We want a picking-assist robot in the rental fleet: a self-driving carrier with a flat deck that travels with a picker, takes the crates and runs them to packing. Customers hire it for peak season. It'll be bumped by pallet trucks, loaded crooked, leaned on, shoved about by hand when it's off, and repaired on site by one van technician with hand tools. Plan on 500 a year. Build cost has to stay under €9,500, and I don't want more than €60,000 in tooling altogether.

It carries 300 kg of 600 x 400 mm crates at 1.2 m/s, with the load's centre up to 100 mm forward or back of the deck's middle and 600 mm above the floor. A shift is eight hours, and it's rolling for about a third of that. Floors are indoor concrete with joints, cable covers and dock plates up to 10 mm high, plus short 5% ramps where it may have to stop and stay put. It must turn round within 1.2 m and be no wider than 700 mm. Keep the deck under 300 mm so people don't lift crates high, and the top under 1.5 m so they can see over it. Empty, it should be under 85 kg, because two people get it on and off the tail lift.

It works among people all day, so it has to satisfy ISO 3691-4, and it must notice somebody lying on the floor. Our chargers and docks are 48 V; it should dock by itself and also take a hand charger. The touch screen is the 13.3 inch one we already buy, with a VESA 75 mount, and a standing picker has to be able to use it.

---

**1. What the load and the floor ask**

I size for 375 kg: 300 kg of crates and about 75 kg of carrier. That weighs 3,679 N. On a 5% ramp gravity takes 184 N, and rolling at an assumed 2% takes 74 N, so the drive must push 258 N. The hard part is keeping that push on an uneven floor, both empty and full.

**2. Turning within 1.2 m: drive wheels in the middle**

Two drive wheels sit halfway along, with a caster at each corner. The farthest point is the corner of the front contact edge, 522 mm from the centre, so the carrier sweeps a circle of 1,045 mm. With the drive axle 150 mm from the rear, the front corner would swing at about 760 mm and need 1.52 m.

**3. Keeping grip from empty to 300 kg: linked rockers**

Six wheels fixed to a rigid frame would leave the drive wheels hanging in a dip. Springs could press them down, but a quarter of the full weight is 920 N and the empty carrier weighs only 736 N. Springs that strong would lift it off its casters.

So each side has two rockers. A swing arm carries the rear caster and the drive wheel. A lever carries the front caster and presses on the arm, through a rubber buffer, over the axle. Each pivot is 75 mm from its caster and 225 mm from the axle, so the drive wheels carry about a quarter of the load wherever it stands; the casters' 25 mm trail shifts that by a few per cent. The 258 N then needs a grip of 0.3 to 0.4.

A drive wheel on a 20 mm step turns its arm by 20/300, or 3.8°. The stop is at 4°. Urethane buffers of 90 Shore A end the travel, because much softer ones could let a rocker's nose reach a scanner.

The frame stands on four pivots, so on a twisted floor one caster can go light, as with a four-legged table. In return the deck doesn't see-saw; how steadily a tall load then stands has to be tested.

**4. Drive, brakes and casters**

- **Drive:** bought 5.5 inch hub motors, rated 8.5 N m with 25.5 N m peak. The ramp asks 258 x 0.07 / 2 = 9.0 N m each, just over the rating, which suits short ramps. At 1.2 m/s they turn at 164 rpm of 210. Separate gearmotors would have to go between arm and side wall, where 32 mm is free.
- **Brakes:** spring-applied, 16 N m each, giving 457 N at the floor. From 1.2 m/s that stops 375 kg in 0.59 m, or 0.83 m with 0.2 s of response. It uses a grip of 0.5, so a dusty floor lengthens the stop.
- **Casters:** 100 mm twin-wheel, rated 200 kg. With the load 100 mm off centre the busiest carries about 1,000 N of its 1,962 N on a level floor. On a twisted one, half the weight can stand on one pivot, which gives its caster 1,840 x 0.82 = 1,500 N.

**5. A low deck that doesn't load the floor pan**

The frame is laser-cut sheet steel, tabbed together and MIG welded. At 500 a year this needs no press tools, which serves the tooling limit. Bolted profiles would leave joints for rental knocks to loosen. The floor and side walls are one 2.28 mm blank. Wheel arches, forks and post brackets are S355.

Eight posts carry the deck, one at each end of each rocker's fork, so crate weight goes almost straight into the pivots. The deck's top is at 250 mm.

The deck plate is 4.76 mm aluminium, about 6 kg. Steel of that thickness would add 11 kg and bring the carrier to about 86 kg, over the limit. Channels of S355 support it. Half the payload spread along one 384 mm cross rib gives 1,472 x 384 / 8 = 70,700 N mm, or about 185 MPa on 385 mm³. All 300 kg on one narrow foot over a rib would quadruple that before the plate helps, so loads need a crate's footprint. Even crates 100 mm off centre can put (143 + 100) / 286 = 85% on one rib: about 312 MPa of S355's 355, again without the plate.

**6. Seeing a person on the floor**

Two safety scanners at opposite corners look out through a slot between covers and deck. Their plane is 195 mm high at the scanner and dips 0.3° toward that end of the carrier, so it stays below 200 mm there and meets a lying body. Ahead, forks and feet below the plane are left to the depth camera in the neck and, at creeping speed, to the contact edge. Behind, nothing detects them. At 0.3 m/s it could crush a foot, so it reverses only at creeping speed, 0.1 m/s. That can still crush one: the rear needs a contact edge too. The edge must come off for the battery, and one like the front's would stand 23 mm beyond the dock contacts; whether the docks have room for it under them must be checked. The edge stands 41 mm ahead of the cover.

Stop buttons, edge and scanners reach a safety controller that drops both motor contactors and both brakes, with no computer in between.

**7. One mast for screen, handles and cables**

A frame round the deck would get in the way of crates. A single mast at the front leaves about 690 mm of deck behind it. It is a 118 x 70 mm aluminium extrusion with screw ports in its corners, bolted through a steel foot to a 7.94 mm seat between the side walls. The screen's VESA 75 holes are in a 4.76 mm steel bracket on top.

**8. Processes at 500 a year**

- **Rockers:** sand-cast A356, heat treated to T6, then milled. Patterns are cheap, but drafts and milling stock are needed.
- **Front and rear covers:** vacuum-formed ABS with 1° of draft, then routed.
- **Side covers and light strips:** laser-cut sheet, bent hot.
- **Head shell, bezel and neck:** injection moulded, the only parts that are, because they need bosses and closed shapes.
- **Pivot pins:** turned 42CrMo4, induction hardened and ground.
- **Repeated blanks:** one wheel arch serves both sides, and gussets and post brackets turn over for the other hand.

**9. Bought parts and cables**

Bought: motors, casters, scanners, cameras, computers, safety controller, contactors, converters, screen, buttons, and a 48 V 20 Ah battery.

Each motor lead leaves its hollow axle in a free loop to a clamp on the wall, so rocker movement doesn't pull on the board. The leads between head and chassis run inside the mast to one plug at its foot, reached through the front plate.

**10. Assembly**

1. Press in the nuts and weld the frame; ream the forks in line, tap the deck posts, powder coat.
2. Fit contact edge and buffers; pin in the rockers with their motors; bolt on the casters.
3. Fit battery rails, plug, floor units and the two electronics trays.
4. Level the scanners on their set screws.
5. Bolt in the mast; fit front and side covers, handles and head.
6. Fit deck frame, service lid, rear cover and deck plate.
7. Slide in the battery; test every stop device.

**11. On-site service**

The battery comes out after four screws in its door and two of its own; the rear contact edge, once added, comes off first. A caster is held by four screws and a side cover by four, but the antenna stuck inside the cover has to be moved to the new one. The electronics are reached by taking off the deck plate and rear cover and sliding the lid out backward.

**12. Check against the brief**

- **300 kg payload:** met by calculation for crates at rest; a single narrow foot is the weak case. Jolts could use up the ribs' margin, so they must be worked out together with the plate, and thickened if that falls short.
- **Load 100 mm off and 600 mm high in a stop:** weight holds the load down with 2,943 x 0.125 = 368 N m about the front pivots, against 366 x 0.49 = 179 N m tipping it. To be tested.
- **1.2 m/s:** met on the level, at 164 of 210 rpm and 74 x 0.07 / 2 = 2.6 N m of 8.5.
- **5% ramps:** met for short ones on a clean floor, as climbing needs a grip of up to 0.4; the brakes' 457 N holds against 184 N.
- **10 mm steps:** missed from standstill and in reverse. The front casters carry about 1,500 N and need 1,500 x 30/40 = 1,125 N to climb, against about 460 N of grip. It needs a run-up, to be tested with tall loads. Reversing gives none: at 0.1 m/s it carries 375 x 0.1² / 2 = 1.9 J, and the climb takes about 5 J more than the grip gives. So it has to turn round for a step, and can't back over one into a dock. Even 150 mm casters would need 1,500 x 37.4/65 = 863 N, so I ask the buyer: can such steps get bevelled strips?
- **Eight hours:** missed on one charge if it's always fully loaded. 960 Wh is 120 W on average and the electronics take up to 83 W. Rolling loaded takes 74 x 1.2 = 89 W, or 30 W over a third of the shift. With 15% of losses that makes 133 W, so it needs some charging at the dock during the shift. Empty trips help; to be tested. The gap is 133 x 8 - 960 = 104 Wh. The dock charges at 10 A, or 480 W, of which the electronics take about 100 W with their losses. So 20 minutes there in a break close it, or 50 once the pack has lost a fifth of its capacity. I ask the buyer whether every shift has such a break; if not, the pack must grow to 133 x 8 / 0.8 = 1,330 Wh.
- **Turning:** met as drawn, 1,045 mm; to be worked out again with the casters further out.
- **Width:** met as drawn, 604 mm over the screw heads; it may grow with the casters' stance.
- **Deck height:** met, 250 mm.
- **Top:** met, about 1,330 mm at the stop button.
- **Mass:** estimated at 75 kg of the 85 as drawn; the wider frame, the rear edge and any bigger battery must be added in, and the carrier weighed.
- **Pushing by hand when off:** met by calculation while the battery has charge and its key is on; otherwise missed. The brakes close without power, and the yellow reset button lifts them only with the carrier on. So a white button lifts them while it's held with the carrier off. On the mast's back, crates could hold it in, and a full carrier parked on a 5% ramp would roll away with 184 - 74 = 110 N. It's therefore on the mast's front, 25 mm below the handles' lower ends, and sunk 7 mm in a guard ring against knocks. One hand holds it, the other a handle. It starts a 24 V module of its own on the power board, rated 2 A; the brakes take 2 x 0.8 = 1.6 A. On the level the carrier then rolls at 736 x 0.02 = 15 N empty and 74 N full. With the carrier on, the button could undo a safety stop, so two relays in series then cut the module off. For a flat battery or a key that's off, the brakes still need a mechanical hand release, which isn't drawn yet.
- **Leaning on it:** missed. Empty, it should slide at a pull of about 120 N on the handles, a little before it tips. That's too close: casters and pivots must stand further out, so that nobody leaning on handles or head tips it. A swivelling caster already comes within about 3 mm of the side cover, so frame and covers must grow too. How far has to be worked out, with the drive wheels keeping their quarter of the load; the turning circle has 155 mm to spare and the width 96 mm.
- **Screen for a standing picker:** met for reach: its centre is at 1,218 mm, and the picture spans 1,134 to 1,302 mm, between an average adult's elbow at about 1,050 and shoulder at about 1,400. Reading it is to be tried with short and tall pickers.
- **ISO 3691-4:** missed behind, where nothing detects a foot; the rest is to be tested and assessed.
- **Person on the floor:** scan plane below 200 mm; detection to be tested.
- **48 V, hand charger, VESA 75:** met for the 48 V pack and the 75 x 75 mm holes. The buyer must tell us whether the chargers and docks give the pack's 54.6 V and fit its socket and contacts.
- **Docking by itself:** contacts and buffers are there; the manoeuvre is to be tested.
- **On-site repair:** met for battery, casters and covers; a bent frame goes back to the workshop. Changing a hub motor or scanner with hand tools has to be tried.
- **Pallet trucks and crooked loads:** not shown. What a knock does to side covers, arches and mast has to be worked out and tested, and so has a load off to one side, as the pivots stand only 216 mm from the middle.
- **€9,500 and €60,000:** not costed; parts and tooling need quotes before release. Sheet steel, formed covers, shared blanks and only three injection moulds serve them.

**13. Too easily tipped, and blind behind**

The wider stance and the rear contact edge aren't in the model below yet. Leaning and reversing hold up its release, as do the brakes' hand release and the buyer's answers on steps, breaks and chargers.

design.py (build123d, millimetres) builds the pieces and their assembly, and ends with product, the parts list, where each made piece names the folder of its shop programs. Its other words: bodies: what moves as one, the first standing still; joins: how the copies of a body hold; joints: a tree, each at 0 in the pose drawn; stops: copies that meet at the end of a range; followers: pushed along until they touch; rolls: how it runs on the floor; cables: drawn only; order: each copy with the way it comes from, and how far; show: about six seconds of the product at work; along: threaded on before the wire is fixed; carries: the load of its use; yearly: how many are made in a year; spec: the ratings, loads, sizes and flows of such a product; drives: what moves each axis; tools: tool points with their payload. Part 1 of 4:

FILE: design.py
"""Warehouse picking-assist carrier: two braked hub motors and four casters on linked rockers, a 300 kg deck and a mast with a screen. The front is -y."""
import functools
from itertools import pairwise
from math import cos, radians, sin, tan

from build123d import *


# Stock
FRAME_T, PLATE_T, SEAT_T, CLEVIS_T, RIB_T, TRAY_T, THIN_T, LID_T, BRACKET_T, HEAD_T, CLAMP_T = 2.28, 7.94, 6.35, 4.76, 1.9, 1.9, 1.52, 1.21, 3.04, 4.76, 12.7
CLEAR = {3: 3.4, 4: 4.5, 5: 5.5, 6: 6.8, 8: 9}  # clearance holes
COVER_HOLE = 5.5  # for M4, with room for the welded frame to stray and for plastic to grow
CLINCH = {3: (4.2, 6.3, 1.5), 4: (5.4, 7.9, 2), 5: (6.4, 8.7, 2), 6: (8.7, 11, 4), 8: (10.5, 12.7, 5.5)}  # self-clinching nuts: shank, body, height
KNURL = 0.09  # by which the serrated shanks of inserts and plugs exceed their holes
STANDOFF = {3: 4.2, 4: 7.1}  # holes for self-clinching standoffs
TAB, TAB_PLAY = 20, 0.5  # tabs and slots that locate the welded sheets

# Chassis outside
WIDTH, CORNER = 600, 60
LENGTH = 820
COVER_Z0, COVER_Z1, COVER_T, COVER_EDGE = 43, 191, 3, 6
COVER_DEPTH, COVER_SEAM, COVER_FLANGE = 100, 1, 35
FORM_GAP, FORM_SIDE_GAP, SCOOP_GLUE, SCOOP_GLUE_WEDGE = 0.15, 0.5, 0.2, 0.6  # room for the formed covers' inner faces to stray
COVER_DRAFT = 1
SCOOP_Z, SCOOP_W, SCOOP_LEAN, SCOOP_FLARE, SCOOP_R = 163, 172, 25, 1.45, 8
SCOOP_EYE, SCOOP_EYE_UP = (55, 13), 12
LIGHT_Z, LIGHT_H, LIGHT_X, LIGHT_L, LIGHT_END_Y, LIGHT_LAP = 128, 18, 181, 140, -340, 6
EDGE_Z, EDGE_H, EDGE_X, EDGE_CAP_R = 32, 20, 278, 20
EDGE_DEPTH = 62  # it stands 41 before the cover, trips within 6 and gives 32 more: for what the scanners miss at creeping speed
EDGE_RAIL, EDGE_FOOT, EDGE_SCREW_X = (524, 12), (14, 10, 3), (150, 210)
DECK_Z, DECK_T, RIM_H, DECK_GAP = 250, 4.76, 22, 1
RIB_W, RIB_HOLE, LONG_RIB_T, LONG_RIB_H, LONG_RIB_BEND, LONG_RIB_END, CROSS_RIB_BEND = 40, 9, 3.04, 20, 4.5, 110, 3
INSERT_PATTERN = (500, 400)  # M8 seats for a top module

# Frame
TUB_W, TUB_Z, FRAME_TOP, END_TOP, END_W, END_LOW_W = 270, 25, 184, 174, 536, 448
TUB_FLANGE, TUB_FLANGE_Y, TUB_RELIEF = 46, (172, 272), 4
WALL_TAB_Z, ARCH_TAB_Z = (62, 140), (80, 145)
BULKHEAD_Y, TUNNEL_W, TUNNEL_TOP = 160, 226, 116
LOOM_WINDOW, LOOM_AT, TRIM_T, TRIM_LIP = (114, 48, 8), (63, 153), 1, 2
TIE_SLOT, TIE_Y, TIE_Z = (6, 3), (55, 115), (156, 168)
ARCH_Z0, ARCH_FLANGE, ARCH_FLANGE_TOP, ARCH_LIP, ARCH_GATE = 50, 28, 176, 18, (92, 138)
ARCH_WINDOW, ARCH_WINDOW_AT = (100, 84, 16), (219, 68)
POST_D, POST_X, POST_Y, POST_PILOT, POST_THREAD = 15.875, 212, (143, 240), (8, 2), 21  # a post stands at each end of each fork
SHELF_X, SHELF_Y, SHELF_WINDOW, SHELF_WINDOW_Y = (155, 250, 277), (254, 265, 338), (72, 36, 12), 192
MAST_SEAT_Z, MAST_SEAT_L, MAST_WAY = 100, 100, (70, 40, 12)
GROMMET_Y, GROMMET_Z, GROMMET_HOLE = 232, 158, 26
LEAD_WINDOW, LEAD_WINDOW_Z, MOTOR_LEAD_D, EDGE_LEAD = (34, 56, 17), 73, 7, (60, 6)
CLIP_AT, CLIP_SCREW_UP, LOOP_Y = (112, 8, 134), 12, 51
LID_SIZE, LID_SCREW, SLOT_FLOOR_X, SLOT_FLOOR_SCREW = (326, 704), (155, 250), (164, 275), (172, 245)
SPACER_L, FRONT_COVER_SCREW, REAR_COVER_SCREW, SIDE_SCREW_Z = 20, ((225, 62), (160, 160)), ((225, 62), (225, 128)), (68, 148)

# Wheels and rockers
TRACK, WHEEL_D, WHEEL_W, TYRE_W, RIM_D = 470, 140, 58, 48, 118
AXLE_D, AXLE_FLATS, AXLE_BORE, AXLE_OUT, AXLE_THREAD, AXLE_WASHER = 16, 12, 7.5, 14, 17, (17, 30, 3)  # the thread runs 3 under the rocker
BRAKE_D, BRAKE_L, BRAKE_LINING, BRAKE_GAP, BRAKE_CAN = 104, 20, (66, 2), 0.2, 2
ARM_L, PIVOT_Z, ARM_W, ARM_X1, ARM_TOP, ARM_UNDER, ARM_TAIL = 225, 112, 35, 202, 24, 4.5, 30
ARM_DIP, ARM_RISE = 2.2, 4  # degrees: a caster, or the drive wheel, on a step of 20
ARM_BODY, ARM_BOSS_D, ARM_SEAT, ARM_PAD_T, ARM_PAD_ROOT, ARM_KNEE, ARM_BLEND = 24, 34, (34, 22), 12, 50, 14, 12
LEVER_BODY, LEVER_TIP = 20, (16, 14)  # the tip's reach past the axle, and its thickness
CAST_DRAFT, CAST_STOCK, CAST_R = 1.5, 1.5, 3
CLAMP_PITCH, CLAMP_SIZE = 36, (32, 56)
PIN_D, PIN_PLAY, PIN_HEAD, PIN_GROOVE, PIN_END_PLAY, PIN_TIP = 12, 0.03, (16, 3), (9, 1.15), 0.7, 4
BUSH_D, BUSH_PRESS, BUSH_L, BUSH_FLANGE, ARM_FLOAT, LEAD_IN = 16, 0.04, 12, (22, 2), 0.4, 0.8  # s7 in an H7 eye; once pressed in, both bores are sized H7 in line with a mandrel
CLEVIS_NOSE, CLEVIS_REACH, CLEVIS_TAB_Z = 18, 34, 130
GUSSET, GUSSET_T, GUSSET_Z, GUSSET_TAB, GUSSET_CUT = (90, 38, 8), 3.04, 112, (40, 16), 6  # width, depth at the wall and at the tip; place and width of its tab
SEAT_SIZE, BUFFER, BUFFER_STUD, NOSE_BUFFER = (152, 26), (25, 8, 6), 6, 80  # a buffer's diameter, height and stud length; from the pivot to the one over the caster
CASTER_AT, CASTER_H, CASTER_D, CASTER_TRAIL, CASTER_W, CASTER_WEB = (216, 300), 125, 100, 25, 48, 10
CASTER_PLATE, CASTER_HOLES, CASTER_T = 92, 70, 4

# Battery, rear panel and electrics
BATTERY, BATTERY_EARS, BATTERY_SCREW_X, BATTERY_FACE = (220, 320, 80), (256, 24), 121, 2
RAIL_BASE, RAIL_LIP, RAIL_L, RAIL_Y, RAIL_PITCH, RAIL_PLAY, RAIL_SUNK = (22, 6), (5, 16), 300, 226, 120, 0.5, 1
PLUG_Y, PLUG_Z, PLUG_BODY, PLUG_PITCH, PLUG_BRACKET = 52, 90, (44, 20), 62, (84, 26, 82)
DOOR_W, DOOR_TOP, DOOR_SCREW = 276, 118, ((BATTERY_SCREW_X, 53), (BATTERY_SCREW_X, 104))
PANEL_Z, STOP_X, SWITCH_X, STOP_WAY, SWITCH_WAY, PANEL_HOLE = 154, 156, 94, (60, 54), 40, {22: 22.5, 19: 19.5}
DOCK, DOCK_PITCH, DOCK_SCREW_X, DOCK_CONTACT, DOCK_RECESS, DOCK_STUD, DOCK_NUT = (120, 34, 38), 54, 51, (25, 5), 1.5, 46, 5.2
DOCK_SHANK = (12, 24)
DOCK_BUFFER, DOCK_BUFFER_AT, DOCK_BUFFER_WAY = (25, 40, 10), (170, 95), 30  # the contacts meet the dock first, then the buffers; buttons and key lie 6 behind these
POWER_TRAY, POWER_TRAY_Y, POWER_TRAY_SCREW, TRAY_RISE, TRAY_LIP = (260, 186), -59, (232, 168), 12, 14
CONTROL_TRAY, CONTROL_TRAY_Y, CONTROL_TRAY_SCREW, LEDGE, LEDGE_Z = (260, 170), 252, (242, 130), 22, 120
EAR, EAR_T, SOCKET = 6, 3, (10, 8, 3)  # lugs and keyed sockets of the cased units
DATA_PLUG, DATA_PLUG_Z, ANGLE_PLUG = (15, 11, 24), 20, (9, 9, 8)  # RJ45 and USB plugs, and the router's angled ones
CONVERTER, CONVERTER_AT = (56, 64, 32), [(-74, -112), (0, -112), (74, -112)]
MAST_SOCKET, MAST_PLUG, MAST_PLUG_IN = (64, 40, 20), (58, 30, 24), 8
CONTACTOR, CONTACTOR_AT = (42, 48), [(92, -48), (92, 0)]
SAFETY, SAFETY_AT = (110, 70, 40), (0, -212)
RESISTOR, RESISTOR_AT = (50, 22, 16), [(-112, -212), (112, -212)]
COMPUTER, COMPUTER_AT = (128, 112, 30), (-57, 252)
ROUTER, ROUTER_AT = (86, 56, 30), (56, 217)
BOARD_T, BOARD_RISE, BOARD_INSET = 1.6, 10, 4
POWER_BOARD, POWER_BOARD_AT = (160, 94), (-22, -21)
INTERFACE_BOARD, INTERFACE_BOARD_AT = (100, 80), (60, 291)
LIGHT_BOARD, LIGHT_BOARD_X, LIGHT_BOARD_RISE, LIGHT_LEAD_X, LIGHT_LEAD_HOLE = (112, 20), 206, 6, 125, 12
LIDAR_AT, LIDAR_TURN, SCAN_Z, SCAN_DIP = (239, -350), 45, 195, 0.3  # the beam clears the covers by 4, and dips toward the scanner's own end of the carrier
LIDAR_BODY, LIDAR_H, LIDAR_BEAM, LIDAR_HOOD, LIDAR_WINDOW = (107, 103, 40), 80, 50.5, (70, 86), (44, 72)  # sizes of a SICK nanoScan3, 118 deep with its plug
LIDAR_PLUG, LIDAR_LEAD, LIDAR_HOLE, LIDAR_PIN = (50, 18, 15), (8, 29), (36, 24), (36, 33)  # on its back
LIDAR_NOTCH, LIDAR_WAY, LIDAR_GAP = (194, 141), 76, 2  # room for it in end plate, cover and slot floor
LIDAR_BRACKET, LIDAR_SCREW, LIDAR_DOWEL = (88, 86, 38), (24, 71), (36, 79)  # width, end of the foot and top of the ears; all from the scanner's axis and base
LIDAR_JACKS, LIDAR_LIFT = ((-36, 63), (36, 63), (0, 80)), 2  # three set screws aim the scanner
JACK, DOWEL, DOWEL_SEAT, PIN_HOLE = (3, 6), (3, 8), 2.97, 3.1
CAMERA_PITCH, CAMERA_BRACKET_W, CAMERA_FOOT_PITCH, CAMERA_NOTCH = 45, 60, 40, (14, 8)
LOW_FOOT, NECK_FOOT = (26, 17), (18, 12)  # length, and where the screws are
LOW_CAMERA, LOW_CAMERA_Z, LOW_CAMERA_UP, END_NOTCH = (60, 18, 20), 147.5, 17, (100, 140)
ANTENNA, ANTENNA_Z, STRAP_AT = (70, 18, 4), 158, (0, 355)

# Mast, handles, neck and head
MAST_W, MAST_Y, MAST_TOP = 118, -320, 1084
MAST_D, MAST_WALL, MAST_R, PORT_D, PORT_WALL, PORT_SLIT, PORT_THREAD = 70, 2.5, 8, 6.8, 3.5, 3.4, 26
FOOT, FOOT_SCREW = (180, 100), (152, 35)
FIN, HANDLE_SCREW_X, ACCESS_D = (26, 4), 37, 10
HANDLE_D, HANDLE_SPAN, HANDLE_Z, HANDLE_PITCH, HANDLE_R = 15.875, 250, 974, 180, 26
HANDLE_WALL, HANDLE_COLLAR, HANDLE_PIN, HANDLE_HOLE, HANDLE_SPIGOT = 2, 4, (11.6, 30), 12, (11.5, 10)
LAMP_Z, LAMP_D, BRAKE_BUTTON_Z = 797, 62, 859  # both in front, where crates can't press them
HATCH, HATCH_WINDOW, HATCH_SCREW, SPEAKER, SPEAKER_Z, POWER_BUTTON_Z = (84, 134), (58, 106), (72, 120), (40, 32, 18), -22, 30
NECK_W, NECK_WALL, NECK_TAPER, NECK_R, NECK_EYE, CHIN_Z = 182, 2.5, 8, 14, (80, 17), 1099
NECK_Y, NECK_SCREW, NECK_GAP = (-384, -274), (144, 44), 0.6
NECK_CAMERA, NECK_CAMERA_DIP, NECK_CAMERA_GAP, CHIN_W, CHIN_FLARE = (90, 20, 16), 50, 0.8, 94, 0.3  # it sees the floor from 0.12 to 3 m before the contact edge
WINDOW_T, WINDOW_LAP = 1.5, (4, 2)
HEAD_W, HEAD_H, HEAD_R, HEAD_Z0, PICTURE = 353, 215, 16, 1110, (300, 168)
HEAD_Y, HEAD_WALL, HEAD_DRAFT, BEZEL_D, PAN_D, PAN_EDGE, HUMP_TOP, HUMP_BLEND = -374, 2.5, 1, 14, 14, 9, 1296, 3
SCREEN, VESA, SCREEN_EARS, EAR_Z = (316, 186, 14), 75, (220, 198), 2.5  # 13.3 inch panel, VESA 75
SHELL_SCREW, BOSS_D, PILOT_D, WELL_D = (332, 88), 6, 2.3, 6.6
HEAD_BRACKET, HEAD_BEND, HEAD_WAY, HEAD_WAY_Y, HEAD_BOARD_RISE = (160, 112, 1268), 7, (60, 24, 10), -304, 10
HEAD_GATE, HEAD_SHOULDER = (112, -358, 1116), 1134
HEAD_LEADS = {"stop": (-22, 4), "reset": (-14, 3), "speaker": (-7, 3), "lamp": (0, 3), "12 V": (12, 4), "network": (21, 5)}  # place and diameter in the cable entry
HEAD_BOARD, HEAD_BUTTON_Y, HEAD_BUTTON_X, VENT, VENT_PITCH = (100, 64), -326, 52, (44, 3), (56, 8)

POWER_PLUGS = {"battery": (-8, 38), "battery data": (-30, 39), "dock": (16, 39), "charger": (54, 37), "contactors in": (68, 20), "precharge": (68, 0), "contactors out": (68, -20),
               "motor right": (-68, -24), "signals right": (-68, -2), "resistor right": (-64, -39), "motor left": (42, -14), "signals left": (42, 8), "resistor left": (42, -36),
               "5 V": (-48, -40), "12 V": (-22, -40), "24 V": (10, -40), "control": (-30, 12), "wheels": (0, 14), "precharge relay": (-54, 39)}
INTERFACE_PLUGS = {"12 V": (-32, -33), "5 V": (-18, -33), "power board": (0, -33), "safety": (17, -33), "mast": (34, -33), "light left": (43, -14), "light right": (43, 0),
                   "power button": (43, 14), "computer": (-30, 33), "router": (0, 33)}

# Sockets of the bought units, from each unit's middle
SAFETY_PLUGS = {"24 V": (42, 22), "left stop": (21, 22), "coil 1": (0, 22), "coil 2": (-21, 22), "right stop": (-42, 22), "front scanner": (42, 0), "wheels": (10, 0), "charger": (-10, 0), "rear scanner": (-42, 0),
                "edge": (42, -22), "status": (21, -22), "precharge": (0, -22), "head stop": (-21, -22), "reset": (-42, -22)}
COMPUTER_PLUGS = {"camera": -30, "interface": 16, "router": 40}  # along the front face
ROUTER_PLUGS = {"computer": -30, "rear scanner": -10, "head": 10, "front scanner": 30}  # along the front face
ROUTER_TOP_PLUGS = {"12 V": (-30, 16), "right antenna": (-30, -8), "left antenna": (30, 16)}
MAST_PLUGS = {"reset": -22, "stop": -12, "power button": 0, "brake button": 5.5, "12 V": 11, "network": 22}
HEAD_PLUGS = {"speaker": -28, "lamp": -14, "camera": 0, "12 V": 14, "network": 28}
CONVERTER_PLUG, CONTACTOR_STUD, COIL_PLUG, STUD_H = 16, 10, 13, 6
BODY_L = {"stop": 40, "disconnect": 40, "socket": 30, "lamp": 29, "button": 27}  # behind the panel

# Sizes that follow
AXLE_Z = WHEEL_D / 2
FLOOR_Z = TUB_Z + FRAME_T
WALL_X, WALL_IN = TUB_W / 2, TUB_W / 2 - FRAME_T
END_Y = LENGTH / 2 - COVER_T - FORM_GAP - SPACER_L
END_IN = END_Y - FRAME_T
SIDE_IN = WIDTH / 2 - COVER_T
COVER_Y = LENGTH / 2 - COVER_DEPTH
RIB_TOP = DECK_Z - DECK_T
POST_TOP = RIB_TOP - LONG_RIB_T
ARM_X = ARM_X1 - ARM_W / 2
ARM_CASTER, ARM_PAD_Z, ARM_AXLE_Z = (CASTER_AT[0] - ARM_X, ARM_L - CASTER_AT[1]), CASTER_H - PIVOT_Z, AXLE_Z - PIVOT_Z
ARM_PAD_END, ARM_PAD_TOP = ARM_CASTER[1] + CASTER_PLATE / 2 + 1.5, ARM_PAD_Z + ARM_PAD_T
ARM_HUB, PAD_STOCK = ARM_W + 2 * ARM_CASTER[0], 2 * CAST_STOCK + 0.5
LEVER_Z = ARM_AXLE_Z + ARM_TOP + BUFFER[1]
LEVER_RISE = ARM_RISE * (ARM_L + BUFFER[0] / 2) / (ARM_L - BUFFER[0] / 2)
SEAT_Z = FRAME_TOP - FRAME_T - SEAT_T
BUMP_Z = PIVOT_Z + (ARM_L + BUFFER[0] / 2) * tan(radians(LEVER_RISE)) + (LEVER_Z + LEVER_TIP[1]) / cos(radians(LEVER_RISE))
NOD_Z = PIVOT_Z + (NOSE_BUFFER + BUFFER[0] / 2) * tan(radians(ARM_DIP)) + ARM_PAD_TOP / cos(radians(ARM_DIP))
SHELF_Z = NOD_Z + BUFFER[1]
SHELF_TOP = SHELF_Z + CLEVIS_T
BUFFER_POST_L = SEAT_Z - BUMP_Z - BUFFER[1]
CLEVIS_IN = ARM_HUB + 2 * (BUSH_FLANGE[1] + ARM_FLOAT)
CLEVIS_OUT = CLEVIS_IN + 2 * CLEVIS_T
CLEVIS_BACK, CLEVIS_TOP = ARM_L - BULKHEAD_Y, SHELF_Z - PIVOT_Z
CLEVIS_X = [CASTER_AT[0] + i * (CLEVIS_IN + CLEVIS_T) / 2 for i in (-1, 1)]
LIDAR_Z, LIDAR_BACK = SCAN_Z - LIDAR_BEAM, LIDAR_BODY[1] - LIDAR_BODY[0] / 2
LIDAR_FOOT_Z = SHELF_TOP + LIDAR_LIFT - LIDAR_Z
EDGE_BACK = -END_Y - FRAME_T
BATTERY_Z = FLOOR_Z + RAIL_BASE[1]
BATTERY_MID = BATTERY_Z + BATTERY[2] / 2
RAIL_X = BATTERY[0] / 2 + RAIL_PLAY + RAIL_LIP[0] - RAIL_BASE[0] / 2
POWER_Z, CONTROL_Z = TUB_Z + TRAY_RISE + TRAY_T, LEDGE_Z + TRAY_T
FOOT_Z = MAST_SEAT_Z + PLATE_T
MAST_Z0 = FOOT_Z + PLATE_T
MAST_L = MAST_TOP - MAST_Z0
MAST_FRONT, MAST_BACK = MAST_Y - MAST_D / 2, MAST_Y + MAST_D / 2
HANDLE_REACH = (HANDLE_SPAN - HANDLE_D - MAST_W) / 2
HEAD_Z = HEAD_Z0 + HEAD_H / 2
HUMP_D = NECK_Y[1] - HEAD_Y
SCREEN_BACK = HEAD_Y - BEZEL_D + HEAD_WALL + SCREEN[2]
NECK_Z0, NECK_Z1 = MAST_TOP - NECK_WALL, HEAD_Z0 - NECK_GAP
CHIN_Y = NECK_Y[0] + (NECK_Z1 - CHIN_Z) * tan(radians(NECK_TAPER))
CHIN = Plane((0, CHIN_Y + (CHIN_Z - NECK_Z0) / 2 * tan(radians(NECK_CAMERA_DIP)), (CHIN_Z + NECK_Z0) / 2), x_dir=(1, 0, 0), z_dir=(0, -cos(radians(NECK_CAMERA_DIP)), -sin(radians(NECK_CAMERA_DIP))))
NECK_CAMERA_BACK = CHIN.offset(-NECK_WALL - WINDOW_T - NECK_CAMERA_GAP - NECK_CAMERA[2]).origin
NECK_CAMERA_UP = (NECK_CAMERA_BACK.Z - MAST_TOP - HEAD_T) / cos(radians(NECK_CAMERA_DIP))
NECK_CAMERA_Y = NECK_CAMERA_BACK.Y + NECK_CAMERA_UP * sin(radians(NECK_CAMERA_DIP))
SIDE_SCREW_Y = BULKHEAD_Y + ARCH_FLANGE - 10
SUB = Mode.SUBTRACT


# ---------------------------------------------------------------- features
def plan(z=0):
    return Plane.XY.offset(z)


def face_on(y=0):
    return Plane.XZ.offset(-y)


def side_on(x=0):
    return Plane.YZ.offset(x)


def four(w, h, at=(0, 0)):
    """The corners of a w x h pattern."""
    return [(at[0] + i * w / 2, at[1] + j * h / 2) for j in (-1, 1) for i in (-1, 1)]


def both(*points):
    """Each point, and its mirror image across the second axis."""
    return [(i * u, v) for u, v in points for i in (-1, 1)]


def lugs(size, at=(0, 0), turned=False):
    """The two fixing holes of a cased unit."""
    reach = size[0] / 2 + EAR
    return [(at[0], at[1] + i * reach) if turned else (at[0] + i * reach, at[1]) for i in (-1, 1)]


def board_holes(size, at=(0, 0)):
    return four(size[0] - 2 * BOARD_INSET, size[1] - 2 * BOARD_INSET, at)


def discs(plane, points, d):
    with BuildSketch(plane) as sketch:
        with Locations(*points):
            Circle(d / 2)
    return sketch.sketch


def panes(plane, points, w, h, r=0):
    """Rectangles with corners r; a radius of half the height makes slots."""
    with BuildSketch(plane) as sketch:
        with Locations(*points):
            if not r:
                Rectangle(w, h)
            elif 2 * r >= min(w, h):
                SlotOverall(max(w, h), min(w, h), rotation=90 * (h > w))
            else:
                RectangleRounded(w, h, r)
    return sketch.sketch


def holes(plane, points, d, depth=10):
    """Round holes, depth to each side of the plane."""
    extrude(discs(plane, points, d), amount=depth, both=True, mode=SUB)


def windows(plane, points, w, h, r=0, depth=10):
    extrude(panes(plane, points, w, h, r), amount=depth, both=True, mode=SUB)


def mouth(size, sunk=0):
    return round(2.24 * size + 0.04 + 2 * sunk, 2)


def countersinks(plane, points, size, sunk=0):
    """For ISO 10642 heads, flush with the plane or sunk below it."""
    with Locations(plane), Locations(*points):
        CounterSinkHole(CLEAR[size] / 2, mouth(size, sunk) / 2, depth=20, counter_sink_angle=90)


def folded(plane, points, t, r=None):
    """The section of a bent sheet. The points run along one face, the metal lies to their left, and r is the inside radius."""
    near = [Vector(p) for p in points]
    ways = [(b - a).normalized() for a, b in pairwise(near)]
    lefts = [Vector(-w.Y, w.X) for w in ways]
    far = [p + (a + b) * (t / (1 + a.dot(b))) for p, a, b in zip(near, lefts[:1] + lefts, lefts + lefts[-1:])]
    with BuildSketch(plane) as sketch:
        Polygon(*near, *far[::-1], align=None)
        for p, q, (a, b) in zip(near[1:], far[1:], pairwise(ways)):
            outer, inner = (p, q) if a.cross(b).Z > 0 else (q, p)
            fillet(sketch.vertices().sort_by_distance(inner)[0], r or t)
            fillet(sketch.vertices().sort_by_distance(outer)[0], (r or t) + t)
    return sketch.sketch


def turned(profile):
    """The half section (radius, z) of a round piece, to revolve about z."""
    with BuildSketch(Plane.XZ) as sketch:
        Polygon(*profile, align=None)
    return sketch.sketch


def leaning(bend, up):
    """The outer face of a camera bracket's leg, up from its bend."""
    a = radians(bend)
    return Plane((0, -up * cos(a), up * sin(a)), x_dir=(1, 0, 0), z_dir=(0, -sin(a), -cos(a)))


# Hole patterns that two pieces share
POSTS = [p for y in POST_Y for p in four(2 * POST_X, 2 * y)]
CASTERS = four(2 * CASTER_AT[0], 2 * CASTER_AT[1])
LID_SCREWS = four(2 * LID_SCREW[0], 2 * LID_SCREW[1])
FLANGE_SCREWS, ARCH_SCREWS = four(2 * SLOT_FLOOR_SCREW[0], 2 * LID_SCREW[1]), both((SLOT_FLOOR_SCREW[1], 0))
REAR_SCREWS, BATTERY_SCREWS = both(*DOOR_SCREW, (DOCK_SCREW_X, PANEL_Z)), both((BATTERY_SCREW_X, BATTERY_MID))
PORTS = four(MAST_W - 2 * MAST_R, MAST_D - 2 * MAST_R)
FOOT_SCREWS = both(*[(FOOT_SCREW[0] / 2, k * FOOT_SCREW[1]) for k in (-1, 0, 1)])
RAIL_HOLES = [(-RAIL_LIP[0] / 2, k * RAIL_PITCH) for k in (-1, 0, 1)]
RAIL_SCREWS = both(*[(RAIL_X + x, RAIL_Y + y) for x, y in RAIL_HOLES])
FLOOR_LUGS = lugs(SAFETY, SAFETY_AT) + [p for at in RESISTOR_AT for p in lugs(RESISTOR, at, True)] + lugs(MAST_SOCKET, (0, MAST_Y))
POWER_LUGS = [p for at in CONVERTER_AT for p in lugs(CONVERTER, at, True)] + [p for at in CONTACTOR_AT for p in lugs(CONTACTOR, at)]
CONTROL_LUGS = lugs(COMPUTER, COMPUTER_AT, True) + lugs(ROUTER, ROUTER_AT)
POWER_HOLES = board_holes(POWER_BOARD) + [(0, 0)]
POWER_PEGS = [(POWER_PLUGS[name][0] + i * reach, POWER_PLUGS[name][1] - 3) for name, reach in (("motor right", 8.05), ("motor left", 8.05), ("charger", 6.2)) for i in (-1, 1)]  # Molex Mega-Fit
POWER_BOARD_SCREWS = [(POWER_BOARD_AT[0] + x, POWER_BOARD_AT[1] + y) for x, y in POWER_HOLES]
EDGE_SCREWS, CLIP_SCREW = both(*[(x, EDGE_Z) for x in EDGE_SCREW_X]), (CLIP_AT[1], CLIP_AT[2] + CLIP_SCREW_UP)
POWER_TRAY_SCREWS = four(*POWER_TRAY_SCREW, (0, POWER_TRAY_Y))
CONTROL_TRAY_SCREWS = four(*CONTROL_TRAY_SCREW, (0, CONTROL_TRAY_Y))
LIGHT_HOLES = both((LIGHT_BOARD[0] / 2 - BOARD_INSET, 0))
LIGHT_SCREWS = both(*[(LIGHT_BOARD_X + x, LIGHT_Z) for x, _ in LIGHT_HOLES])
LIDAR_PLAN = Plane(Pos(*LIDAR_AT) * Rot(0, 0, LIDAR_TURN))
SHELF_TAB_Y = (SHELF_Y[0] + SHELF_Y[2]) / 2
LOW_CAMERA_SCREWS = both((CAMERA_FOOT_PITCH / 2, LOW_CAMERA_Z - LOW_FOOT[1]))
NECK_CAMERA_SCREWS = both((CAMERA_FOOT_PITCH / 2, NECK_CAMERA_Y + NECK_FOOT[1]))
SIDE_SCREWS = both(*[(SIDE_SCREW_Y, z) for z in SIDE_SCREW_Z])
HANDLE_ENDS = [HANDLE_Z + i * HANDLE_PITCH / 2 for i in (-1, 1)]
HANDLE_SCREWS = both(*[(HANDLE_SCREW_X, z) for z in HANDLE_ENDS])
SHELL_SCREWS = both(*[(SHELL_SCREW[0] / 2, k * SHELL_SCREW[1]) for k in (-1, 0, 1)])
SPEAKER_SCREWS = four(SPEAKER[1], SPEAKER[1], (0, SPEAKER_Z))
SCOOP = Plane((0, -LENGTH / 2, SCOOP_Z), x_dir=(1, 0, 0), z_dir=(0, -cos(radians(SCOOP_LEAN)), sin(radians(SCOOP_LEAN))))
SCOOP_EYE_Z = SCOOP_Z + SCOOP_EYE_UP * cos(radians(SCOOP_LEAN))
HUMP_ROOF = Plane((0, HUMP_TOP - HEAD_Z, 0), x_dir=(1, 0, 0), z_dir=(0, cos(radians(HEAD_DRAFT)), -sin(radians(HEAD_DRAFT))))
ROOF_HOLES = {22: [(0, HEAD_BUTTON_Y - HEAD_Y)], 19: both((HEAD_BUTTON_X, HEAD_BUTTON_Y - HEAD_Y))}


# ---------------------------------------------------------------- welded frame
def make_tub():
    """Floor and both side walls from one blank; flanges carry the lid, tabs enter the end plates, and the looms are tied to slots in the walls."""
    y0, y1 = TUB_FLANGE_Y
    with BuildPart() as tub:
        extrude(folded(face_on(), [(-WALL_X, FRAME_TOP), (-WALL_X, TUB_Z), (WALL_X, TUB_Z), (WALL_X, FRAME_TOP)], FRAME_T), amount=END_IN, both=True)
        windows(side_on(), both((y0 - TUB_RELIEF + END_Y / 2, FRAME_TOP)), END_Y, 2 * (FRAME_TOP - END_TOP), depth=TUB_W)
        for y in (-(y0 + y1) / 2, (y0 + y1) / 2):
            for points in ([(WALL_X + TUB_FLANGE, FRAME_TOP), (WALL_IN, FRAME_TOP), (WALL_IN, END_TOP)], [(-WALL_IN, END_TOP), (-WALL_IN, FRAME_TOP), (-WALL_X - TUB_FLANGE, FRAME_TOP)]):
                extrude(folded(face_on(y), points, FRAME_T), amount=(y1 - y0) / 2, both=True)
        for x in (-WALL_X, WALL_IN):
            extrude(panes(side_on(x), both(*[(END_IN, z) for z in WALL_TAB_Z]), 2 * FRAME_T, TAB), amount=FRAME_T)
        windows(side_on(), both(*[(BULKHEAD_Y - FRAME_T / 2, z) for z in ARCH_TAB_Z]), FRAME_T + TAB_PLAY, TAB + TAB_PLAY, depth=TUB_W)
        windows(side_on(), both((SHELF_TAB_Y, SHELF_Z + CLEVIS_T / 2)), TAB + TAB_PLAY, CLEVIS_T + TAB_PLAY, depth=TUB_W)
        windows(side_on(), both(*[(y, z) for y in TIE_Y for z in TIE_Z]), *TIE_SLOT, depth=TUB_W)
        holes(side_on(), [CLIP_SCREW], CLINCH[4][0], TUB_W)
        windows(side_on(), [(0, LEAD_WINDOW_Z)], *LEAD_WINDOW, depth=TUB_W)
        holes(side_on(), both((GROMMET_Y, GROMMET_Z)), GROMMET_HOLE, TUB_W)
        holes(plan(TUB_Z), RAIL_SCREWS + FLOOR_LUGS + [STRAP_AT], CLINCH[4][0])
        holes(plan(TUB_Z), POWER_TRAY_SCREWS, STANDOFF[4])
        holes(plan(FRAME_TOP), LID_SCREWS + FLANGE_SCREWS, CLINCH[4][0], 3)
    return tub.part


def make_bulkhead():
    """Ties the walls in line with the wheel arches; the battery passes below, the looms above."""
    with BuildPart() as bulkhead:
        with BuildSketch(face_on()) as outline:
            with Locations((0, FLOOR_Z)):
                Rectangle(2 * WALL_IN, FRAME_TOP - FLOOR_Z, align=(Align.CENTER, Align.MIN))
            chamfer(outline.vertices().group_by(Axis.Y)[0], 4)
        extrude(amount=FRAME_T / 2, both=True)
        windows(face_on(), [(0, 0)], 2 * RAIL_X + RAIL_BASE[0] + 3, 2 * TUNNEL_TOP, 3)
        windows(face_on(), both(LOOM_AT), *LOOM_WINDOW)
    return bulkhead.part


def end_plate(cover_screw):
    """What both end plates share; the outer face lies at y = 0, the metal behind it."""
    with BuildPart() as plate:
        extrude(panes(face_on(), [(0, (TUB_Z + END_TOP) / 2)], END_W, END_TOP - TUB_Z, 5), amount=-FRAME_T)
        windows(face_on(), both((END_W / 2, TUB_Z)), END_W - END_LOW_W, 2 * (COVER_Z0 + 3 - TUB_Z), 5)
        windows(face_on(), [(END_W / 2, END_TOP)], END_W - 2 * LIDAR_NOTCH[0], 2 * (END_TOP - LIDAR_NOTCH[1]), 4)
        windows(face_on(), both(*[(WALL_X - FRAME_T / 2, z) for z in WALL_TAB_Z]), FRAME_T + TAB_PLAY, TAB + TAB_PLAY)
        windows(face_on(), both((WALL_X + GUSSET_TAB[0], GUSSET_Z)), GUSSET_TAB[1] + TAB_PLAY, GUSSET_T + TAB_PLAY)
        holes(face_on(), both(*cover_screw), CLINCH[4][0])
    return plate.part


def make_front_plate():
    with BuildPart() as plate:
        add(end_plate(FRONT_COVER_SCREW))
        windows(face_on(), [(0, END_TOP)], END_NOTCH[0], 2 * (END_TOP - END_NOTCH[1]), 5)
        windows(face_on(), [(0, 78)], 220, 44, 10)
        holes(face_on(), LOW_CAMERA_SCREWS, CLINCH[3][0])
        holes(face_on(), LIGHT_SCREWS, STANDOFF[3])
        holes(face_on(), both((LIGHT_LEAD_X, LIGHT_Z)), LIGHT_LEAD_HOLE)
        holes(face_on(), [(EDGE_LEAD[0], EDGE_Z)], EDGE_LEAD[1])
        holes(face_on(), EDGE_SCREWS, CLEAR[4])
    return plate.part


def make_rear_plate():
    with BuildPart() as plate:
        add(end_plate(REAR_COVER_SCREW))
        windows(face_on(), [(0, (BATTERY_Z - 2 + TUNNEL_TOP) / 2)], TUNNEL_W, TUNNEL_TOP - BATTERY_Z + 2, 3)
        holes(face_on(), REAR_SCREWS, CLINCH[4][0])
        holes(face_on(), BATTERY_SCREWS, CLINCH[5][0])
        holes(face_on(), both(DOCK_BUFFER_AT), CLINCH[6][0])
        holes(face_on(), both((STOP_X, PANEL_Z), (SWITCH_X, PANEL_Z)), PANEL_HOLE[22])
        holes(face_on(), both((DOCK_PITCH / 2, PANEL_Z)), 22)
    return plate.part


def make_wheel_arch():
    """Bridges a drive wheel: carries two deck posts, the buffer's seat, both forks and the side cover. Both ends are alike, so that it serves on either side."""
    edge, lip_z, lip_x = SIDE_IN - 2 * FRAME_T - 4, FRAME_TOP - ARCH_LIP, SIDE_IN - 3
    with BuildPart() as arch:
        extrude(folded(side_on(WALL_X), [(BULKHEAD_Y, ARCH_Z0), (BULKHEAD_Y, FRAME_TOP), (-BULKHEAD_Y, FRAME_TOP), (-BULKHEAD_Y, ARCH_Z0)], FRAME_T), amount=edge - 3 - WALL_X)
        inner, tip = BULKHEAD_Y - FRAME_T, BULKHEAD_Y + ARCH_FLANGE
        for points in ([(edge - 3, inner), (SIDE_IN, inner), (SIDE_IN, tip)], [(SIDE_IN, -tip), (SIDE_IN, -inner), (edge - 3, -inner)]):
            extrude(folded(plan(ARCH_Z0), points, FRAME_T), amount=ARCH_FLANGE_TOP - ARCH_Z0)
        extrude(folded(face_on(), [(lip_x, lip_z), (lip_x, FRAME_TOP), (edge - 3, FRAME_TOP)], FRAME_T), amount=POST_Y[0], both=True)
        for y in (-inner, BULKHEAD_Y):
            extrude(panes(face_on(y), [(WALL_X, z) for z in ARCH_TAB_Z], 2 * FRAME_T, TAB), amount=FRAME_T)
        holes(plan(FRAME_TOP), [(POST_X, -POST_Y[0]), (POST_X, POST_Y[0])], POST_PILOT[0] + TAB_PLAY, 3)
        holes(plan(FRAME_TOP), ARCH_SCREWS[1:], CLINCH[4][0], 3)
        holes(side_on(SIDE_IN), SIDE_SCREWS, CLINCH[4][0], 3)
        windows(face_on(), [(CASTER_AT[0], ARCH_Z0)], ARCH_GATE[0], 2 * (ARCH_GATE[1] - ARCH_Z0), 8, BULKHEAD_Y)
        windows(face_on(), [(x, CLEVIS_TAB_Z) for x in CLEVIS_X], CLEVIS_T + TAB_PLAY, TAB + TAB_PLAY, depth=BULKHEAD_Y)
        windows(plan(FRAME_TOP), [(ARCH_WINDOW_AT[0], i * ARCH_WINDOW_AT[1]) for i in (-1, 1)], *ARCH_WINDOW, depth=3)
    return arch.part


def make_buffer_seat():
    """A bar under the arch's top, from the side wall to the lip; it clears the slot floor's nut."""
    with BuildPart() as seat:
        with BuildSketch() as outline:
            Rectangle(*SEAT_SIZE, align=(Align.MIN, Align.CENTER))
            fillet(outline.vertices().group_by(Axis.X)[-1], 6)
        extrude(amount=SEAT_T)
        holes(plan(), [(ARM_X - WALL_X, 0)], POST_PILOT[0] + TAB_PLAY)
        holes(plan(), [(SLOT_FLOOR_SCREW[1] - WALL_X, 0)], CLINCH[4][1] + 2.1)
    return seat.part


def clevis_blank():
    """One cheek, about the pivot; its tabs enter the arch's leg and the post bracket."""
    with BuildPart() as cheek:
        with BuildSketch(side_on()) as outline:
            Polygon((-CLEVIS_NOSE, -CLEVIS_NOSE), (CLEVIS_NOSE, -CLEVIS_NOSE), (CLEVIS_BACK, 0), (CLEVIS_BACK, CLEVIS_TOP), (-CLEVIS_REACH, CLEVIS_TOP), (-CLEVIS_NOSE, CLEVIS_NOSE / 2), align=None)
            fillet(outline.vertices().group_by(Axis.Y)[0], CLEVIS_NOSE - 2)
            with Locations((CLEVIS_BACK, CLEVIS_TAB_Z - PIVOT_Z)):
                Rectangle(2 * FRAME_T, TAB)
            with Locations((0, CLEVIS_TOP)):
                Rectangle(TAB, 2 * CLEVIS_T)
        extrude(amount=CLEVIS_T / 2, both=True)
    return cheek.part


def make_clevis():
    """Two cheeks make a rocker's fork; their eyes are reamed H7 in line after welding."""
    with BuildPart() as cheek:
        add(clevis_blank())
        holes(side_on(), [(0, 0)], PIN_D)
        chamfer(cheek.edges().filter_by(GeomType.CIRCLE).filter_by(lambda e: e.is_closed), 0.5)
    return cheek.part


def make_gusset():
    """Braces an end plate's wing, y = 0, on the side wall, x = 0, against contact edge and dock. The other hand is the same blank turned over."""
    w, root, tip = GUSSET
    with BuildPart() as gusset:
        with BuildSketch() as outline:
            Polygon((0, 0), (w, 0), (w, tip), (0, root), align=None)
            chamfer(outline.vertices().sort_by_distance((0, 0))[0], GUSSET_CUT)
            with Locations((GUSSET_TAB[0], 0)):
                Rectangle(GUSSET_TAB[1], 2 * FRAME_T)
        extrude(amount=GUSSET_T / 2, both=True)
    return gusset.part


def make_post_bracket():
    """A shelf over a fork: it spaces both cheeks and ties them to arch and side wall. A deck post stands on it, at two corners a scanner too, and the rocker's nose meets the buffer under it.
    The other hand is the same blank turned over."""
    (x0, x1, x2), (y0, y1, y2) = SHELF_X, SHELF_Y
    with BuildPart() as bracket:
        with BuildSketch() as outline:
            Polygon((x0, -BULKHEAD_Y), (x0, -y0), (WALL_X, -y0), (WALL_X, -y2), (x1 + y1 - y2, -y2), (x1, -y1), (x2, -y1), (x2, -BULKHEAD_Y), align=None)
            fillet([outline.vertices().sort_by_distance(p)[0] for p in ((x0, -y0), (x1, -y1), (x2, -y1))], 6)
            with Locations((WALL_X, -SHELF_TAB_Y)):
                Rectangle(2 * FRAME_T, TAB)
        extrude(amount=CLEVIS_T / 2, both=True)
        windows(plan(), [(x, -ARM_L) for x in CLEVIS_X], CLEVIS_T + TAB_PLAY / 2, TAB + TAB_PLAY)
        windows(plan(), [(CASTER_AT[0], -SHELF_WINDOW_Y)], *SHELF_WINDOW)
        holes(plan(), [(POST_X, -POST_Y[1])], POST_PILOT[0] + TAB_PLAY)
        holes(plan(), [(ARM_X, -ARM_L - NOSE_BUFFER)], BUFFER_STUD)
        holes(LIDAR_PLAN, both(LIDAR_SCREW), 4)
        holes(LIDAR_PLAN, both(LIDAR_DOWEL), PIN_HOLE)
    return bracket.part


def post(length):
    """A pilot below, for welding; M6 above, which the deck's posts get from one jig after welding."""
    r, pilot = POST_D / 2, POST_PILOT[0] / 2
    with BuildPart() as bar:
        revolve(turned([(0, -POST_PILOT[1]), (pilot - 0.5, -POST_PILOT[1]), (pilot, 0.5 - POST_PILOT[1]), (pilot, 0), (r, 0), (r, length - 0.5), (r - 0.5, length), (0, length)]), Axis.Z)
        holes(plan(length), [(0, 0)], 6, POST_THREAD)
        holes(plan(length), [(0, 0)], 5, POST_THREAD + 3)
    return bar.part


def make_long_post():
    return post(POST_TOP - SHELF_TOP)


def make_short_post():
    return post(POST_TOP - FRAME_TOP)


def make_mast_seat():
    with BuildPart() as seat:
        extrude(panes(plan(), [(0, 0)], 2 * WALL_IN, MAST_SEAT_L), amount=PLATE_T)
        windows(plan(), [(0, 0)], MAST_W, MAST_D - 10, 12)
        holes(plan(), FOOT_SCREWS, 8)
    return seat.part


def make_tray_ledge():
    """An angle on the side wall, whose face is x = 0; the tray lies on z = 0."""
    with BuildPart() as ledge:
        extrude(folded(face_on(), [(0, -LEDGE), (0, 0), (-LEDGE, 0)], FRAME_T), amount=CONTROL_TRAY[1] / 2 - 8, both=True)
        holes(plan(), [(CONTROL_TRAY_SCREW[0] / 2 - WALL_IN, i * CONTROL_TRAY_SCREW[1] / 2) for i in (-1, 1)], CLINCH[4][0], 3)
    return ledge.part


def make_plug_bracket():
    w, foot, high = PLUG_BRACKET
    with BuildPart() as bracket:
        extrude(folded(side_on(), [(-FRAME_T, high), (-FRAME_T, 0), (foot, 0)], FRAME_T), amount=w / 2, both=True)
        windows(face_on(), [(0, PLUG_Z - FLOOR_Z)], PLUG_BODY[0] + 3, PLUG_BODY[1] + 3, 3)
        holes(face_on(), both((PLUG_PITCH / 2, PLUG_Z - FLOOR_Z)), CLINCH[4][0])
    return bracket.part


def make_edge_carrier():
    """Backs the contact edge's rail, beyond the ends of the front plate."""
    with BuildPart() as carrier:
        extrude(panes(face_on(-END_Y), [(0, EDGE_Z)], EDGE_RAIL[0], EDGE_H, 3), amount=FRAME_T)
        holes(face_on(-END_Y), [(EDGE_LEAD[0], EDGE_Z)], EDGE_LEAD[1])
        holes(face_on(-END_Y), EDGE_SCREWS, COVER_HOLE)
    return carrier.part


# ---------------------------------------------------------------- rockers
# The frame stands on four pivots, 450 apart along it. On each side a swing arm carries the rear caster and the drive wheel, and a lever carries the front caster and presses on the arm over the axle.
# The frame stays level with 100 kg beside the mast, or the rated load 260 from the middle; in a safety stop, with that load's centre 150 from the middle and 650 above the floor.
# The rockers are of A356-T6: the foundry heat treats them before they are machined.
def rocker_casting(width, *tail, seat=False):
    """A rocker as cast, parted at x = 0, with its stock: a hub on the pivot as wide as the caster's pad, and a beam out to the corners in tail."""
    low, high, nose = ARM_PAD_Z - PAD_STOCK, ARM_PAD_TOP + PAD_STOCK, ARM_CASTER[1] - CASTER_PLATE / 2 - 2
    with BuildPart() as casting:
        with BuildSketch(side_on()) as beam:
            Polygon((0, LEVER_Z - CAST_STOCK), *tail, (-ARM_KNEE, ARM_PAD_TOP), align=None)
            fillet(beam.vertices().filter_by_position(Axis.X, ARM_BOSS_D, ARM_L), ARM_BLEND)
            fillet(beam.vertices().group_by(Axis.X)[-1], CAST_R)
        with BuildSketch(side_on()) as head:
            Polygon((nose, low), (ARM_PAD_END, low), (-ARM_KNEE, 0), (ARM_KNEE, 0), (-ARM_KNEE, high), (nose, high), align=None)
            Circle(ARM_BOSS_D / 2)
            fillet(head.vertices().group_by(Axis.X)[0], CAST_R)
            fillet(head.vertices().filter_by(lambda v: v.Y > 1 and Vector(v).length < ARM_BOSS_D / 2 + 1), CAST_R)
        for way in (1, -1):
            extrude(beam.sketch, amount=width / 2, dir=(way, 0, 0), taper=CAST_DRAFT)
            extrude(head.sketch, amount=ARM_HUB / 2 + way * ARM_CASTER[0] + CAST_STOCK, dir=(way, 0, 0), taper=CAST_DRAFT)
            if seat:
                extrude(panes(side_on(), [(ARM_L, ARM_AXLE_Z + ARM_SEAT[1] / 2 - CAST_STOCK)], *ARM_SEAT, 4), amount=ARM_W / 2 + CAST_STOCK, dir=(way, 0, 0), taper=CAST_DRAFT)
        flanks = lambda: casting.faces().filter_by(Plane.YZ).filter_by_position(Axis.X, -width / 2 - 1, width / 2 + 1)
        fillet(flanks().edges().filter_by_position(Axis.Y, nose, ARM_BOSS_D), CAST_R)
        if seat:
            fillet([edge for flank in flanks() for foot in flank.inner_wires() for edge in foot.edges()], 2)
    return casting.part


def arm_casting():
    start, end, under, top = ARM_L - ARM_TAIL - 6, ARM_L + ARM_TAIL, ARM_AXLE_Z - ARM_UNDER, ARM_AXLE_Z + ARM_TOP + CAST_STOCK
    return rocker_casting(ARM_BODY, (start, under), (end, under), (end, top), (start, top), seat=True)


def lever_casting():
    reach, thick = LEVER_TIP
    return rocker_casting(LEVER_BODY, (ARM_L + reach, LEVER_Z - CAST_STOCK), (ARM_L + reach, LEVER_Z + thick), (ARM_L - ARM_TAIL, LEVER_Z + thick))


def rocker(casting):
    """What is machined on every rocker: both flanks of hub and pad, the eye, and both faces of the caster's pad with its threads."""
    with BuildPart() as part:
        add(casting)
        for way in (1, -1):
            windows(side_on(ARM_CASTER[0] + way * (ARM_HUB / 2 + 10)), [(0, 0)], 3 * CASTER_PLATE, CASTER_PLATE)
        windows(plan(ARM_PAD_Z - 10), [(ARM_CASTER[0], ARM_PAD_END - CASTER_PLATE)], 2 * CASTER_PLATE, 2 * CASTER_PLATE)
        windows(plan(ARM_PAD_TOP + 10), [(ARM_CASTER[0], -ARM_PAD_ROOT - CASTER_PLATE)], 2 * CASTER_PLATE, 2 * CASTER_PLATE)
        holes(side_on(), [(0, 0)], BUSH_D, ARM_HUB)
        chamfer(part.edges().filter_by(GeomType.CIRCLE).filter_by(lambda e: abs(e.radius - BUSH_D / 2) < 0.01 and e.is_closed), 0.5)
        holes(plan(ARM_PAD_Z), four(CASTER_HOLES, CASTER_HOLES, ARM_CASTER), 8, 2 * ARM_PAD_T)
    return part.part


def other_hand(piece):
    with BuildPart() as part:
        add(mirror(piece, Plane.YZ, mode=Mode.PRIVATE))
    return part.part


def make_right_swing_arm():
    """The pivot lies on x. The motor's flats sit in the notch under its tail, the lever's buffer bears on the flat over it, and the rear caster is screwed under its nose."""
    half, lip = AXLE_D / 2 + 0.05, ARM_AXLE_Z - ARM_UNDER
    with BuildPart() as arm:
        add(rocker(arm_casting()))
        windows(plan(ARM_AXLE_Z), both((ARM_W / 2 + CAST_STOCK, ARM_L)), 2 * CAST_STOCK, 2 * ARM_TAIL, depth=ARM_TOP)
        windows(plan(ARM_AXLE_Z + ARM_TOP + 10), [(0, ARM_L + ARM_TAIL)], ARM_W, 4 * ARM_TAIL)
        with BuildSketch(side_on()):
            side = [(half + LEAD_IN, lip), (half, lip + LEAD_IN), (half, ARM_AXLE_Z + AXLE_FLATS / 2)]
            Polygon(*[(ARM_L + u, z) for u, z in side], *[(ARM_L - u, z) for u, z in side[::-1]], align=None)
        extrude(amount=ARM_W, both=True, mode=SUB)
        holes(plan(ARM_AXLE_Z), [(0, ARM_L + i * CLAMP_PITCH / 2) for i in (-1, 1)], 8, 2 * ARM_TOP)
    return arm.part

def make_swing_arm():
    return other_hand(make_right_swing_arm())


def make_caster_lever():
    """The pivot lies on x. The front caster is screwed under its nose, and a buffer under its tip."""
    with BuildPart() as lever:
        add(rocker(lever_casting()))
        windows(plan(LEVER_Z - 10), [(0, ARM_L + LEVER_TIP[0])], ARM_W, 4 * LEVER_TIP[0])
        holes(plan(LEVER_Z), [(0, ARM_L)], BUFFER_STUD, 2 * LEVER_TIP[1])
    return lever.part


def make_right_caster_lever():
    return other_hand(make_caster_lever())


def make_axle_clamp():
    """It bears on the axle's flat, 1.5 clear of the arm, so that both screws squeeze the axle."""
    with BuildPart() as clamp:
        extrude(panes(plan(), [(0, 0)], *CLAMP_SIZE, 4), amount=-CLAMP_T)
        holes(plan(), [(0, i * CLAMP_PITCH / 2) for i in (-1, 1)], CLEAR[8], CLAMP_T)
    return clamp.part


def make_pivot_pin():
    """Ground to f7, with a groove for a DIN 6799 clip; the head bears on z = 0."""
    r, head, high = (PIN_D - PIN_PLAY) / 2, PIN_HEAD[0] / 2, PIN_HEAD[1]
    groove, tip = -CLEVIS_OUT - PIN_END_PLAY, -CLEVIS_OUT - PIN_END_PLAY - PIN_GROOVE[1] - PIN_TIP
    with BuildPart() as pin:
        revolve(turned([(0, high), (head - 0.5, high), (head, high - 0.5), (head, 0), (r, 0), (r, groove), (PIN_GROOVE[0] / 2, groove), (PIN_GROOVE[0] / 2, groove - PIN_GROOVE[1]),
                        (r, groove - PIN_GROOVE[1]), (r, tip + 1), (r - 1, tip), (0, tip)]), Axis.Z)
    return pin.part


def make_buffer_post():
    """Hangs from its seat and holds the rubber buffer over the lever's tip."""
    return post(BUFFER_POST_L)


# ---------------------------------------------------------------- deck
def make_deck_plate():
    inset = RIB_T + DECK_GAP
    with BuildPart() as deck:
        extrude(panes(plan(), [(0, 0)], WIDTH - 2 * inset, LENGTH - 2 * inset, CORNER - inset), amount=-DECK_T)
        windows(plan(), [(0, -LENGTH / 2)], MAST_W + 2, 2 * (LENGTH / 2 + MAST_BACK + 1), MAST_R + 1)
        holes(plan(), four(*INSERT_PATTERN), CLINCH[8][0])
        countersinks(plan(), POSTS, 6)
    return deck.part


def make_deck_rim():
    """Half of the dark rim; two are butt welded."""
    with BuildPart() as rim:
        extrude(folded(plan(), [(-WIDTH / 2, 0), (-WIDTH / 2, -LENGTH / 2), (WIDTH / 2, -LENGTH / 2), (WIDTH / 2, 0)], RIB_T, CORNER - RIB_T), amount=-RIM_H)
    return rim.part


def deck_rib(length, t=RIB_T, high=RIM_H - DECK_T, bend=RIB_T, hole_places=()):
    """A channel along y, open below"""
    with BuildPart() as rib:
        extrude(folded(face_on(), [(RIB_W / 2, -high), (RIB_W / 2, 0), (-RIB_W / 2, 0), (-RIB_W / 2, -high)], t, bend), amount=length / 2, both=True)
        if hole_places:
            holes(plan(), [(0, y) for y in hole_places], RIB_HOLE, t)
    return rib.part


def make_long_rib():
    """Its ends, which pass over the scanners, are no deeper than the rim."""
    with BuildPart() as rib:
        add(deck_rib(LENGTH - 2 * RIB_T, LONG_RIB_T, LONG_RIB_H, LONG_RIB_BEND, [i * y for y in POST_Y for i in (-1, 1)]))
        windows(side_on(), both((LENGTH / 2, DECK_T - RIM_H - 5)), 2 * LONG_RIB_END, 10, 2, RIB_W)
    return rib.part


def make_cross_rib():
    """As deep as the long ribs, between which it carries the middle of the deck."""
    return deck_rib(2 * POST_X - RIB_W, high=LONG_RIB_H, bend=CROSS_RIB_BEND)


def make_rim_tie():
    return deck_rib(WIDTH / 2 - RIB_T - POST_X - RIB_W / 2)


def make_mast_filler():
    """Closes the deck's notch in front of the mast."""
    with BuildPart() as filler:
        with BuildSketch():
            Rectangle(MAST_W + 1, LENGTH / 2 - RIB_T + MAST_FRONT - 1, align=(Align.CENTER, Align.MIN))
        extrude(amount=-RIB_T)
    return filler.part


# ---------------------------------------------------------------- covers
def cover_hull(wall=0, past=0, scoop=False):
    """The front cover's body, or with wall the room inside it; past lengthens it downward and toward the seam."""
    slope = tan(radians(COVER_DRAFT))
    y0, y1, half, top = wall - LENGTH / 2, past - COVER_Y, WIDTH / 2 - wall, COVER_Z1 - wall
    at = lambda y: (y + COVER_Y) * slope
    with BuildPart() as hull:
        with BuildSketch(plan(COVER_Z0 - past)) as outline:
            Polygon((-half - at(y1), y1), (-half - at(y0), y0), (half + at(y0), y0), (half + at(y1), y1), align=None)
            fillet(outline.vertices().group_by(Axis.Y)[0], CORNER - wall)
        extrude(amount=COVER_Z1)
        split(bisect_by=Plane((0, -COVER_Y, top), z_dir=(0, -slope, 1)), keep=Keep.BOTTOM)
        fillet(hull.faces().sort_by(Axis.Z)[-1].edges().filter_by(lambda e: e.center().Y < y1 - 1), COVER_EDGE - wall)
        if scoop:
            with BuildSketch(Plane(SCOOP.origin, x_dir=(1, 0, 0), z_dir=SCOOP.y_dir)) as section:
                reach = SCOOP_W / 2 + 30 * SCOOP_FLARE
                Polygon((-reach, -30), (reach, -30), (SCOOP_W / 2, 0), (-SCOOP_W / 2, 0), align=None)
                fillet(section.vertices().group_by(Axis.Y)[-1], SCOOP_R)
                if wall:
                    offset(amount=wall)
            extrude(amount=50, both=True, mode=SUB)
    return hull.part


def end_cover(scoop, screw):
    with BuildPart() as cover:
        add(cover_hull(scoop=scoop))
        add(cover_hull(COVER_T, 1, scoop), mode=SUB)
        windows(plan(COVER_Z1), [(LIDAR_AT[0], LIDAR_AT[1] + 40)], LIDAR_WAY, LIDAR_WAY + 80, LIDAR_WAY / 2, depth=6)
        holes(face_on(-LENGTH / 2), both(*screw), COVER_HOLE)
    return cover.part


def make_front_cover():
    with BuildPart() as cover:
        add(end_cover(True, FRONT_COVER_SCREW))
        windows(plan(COVER_Z1), [(0, MAST_Y + 20)], MAST_W + 4, MAST_D + 44, MAST_R + 2, depth=6)
        windows(face_on(-LENGTH / 2), [(0, SCOOP_EYE_Z)], *SCOOP_EYE, SCOOP_EYE[1] / 2, depth=20)
        windows(face_on(-LENGTH / 2), both((LIGHT_X + LIGHT_L / 2, LIGHT_Z)), LIGHT_L, LIGHT_H, LIGHT_H / 2, depth=LENGTH / 2 + LIGHT_END_Y)
    return cover.part
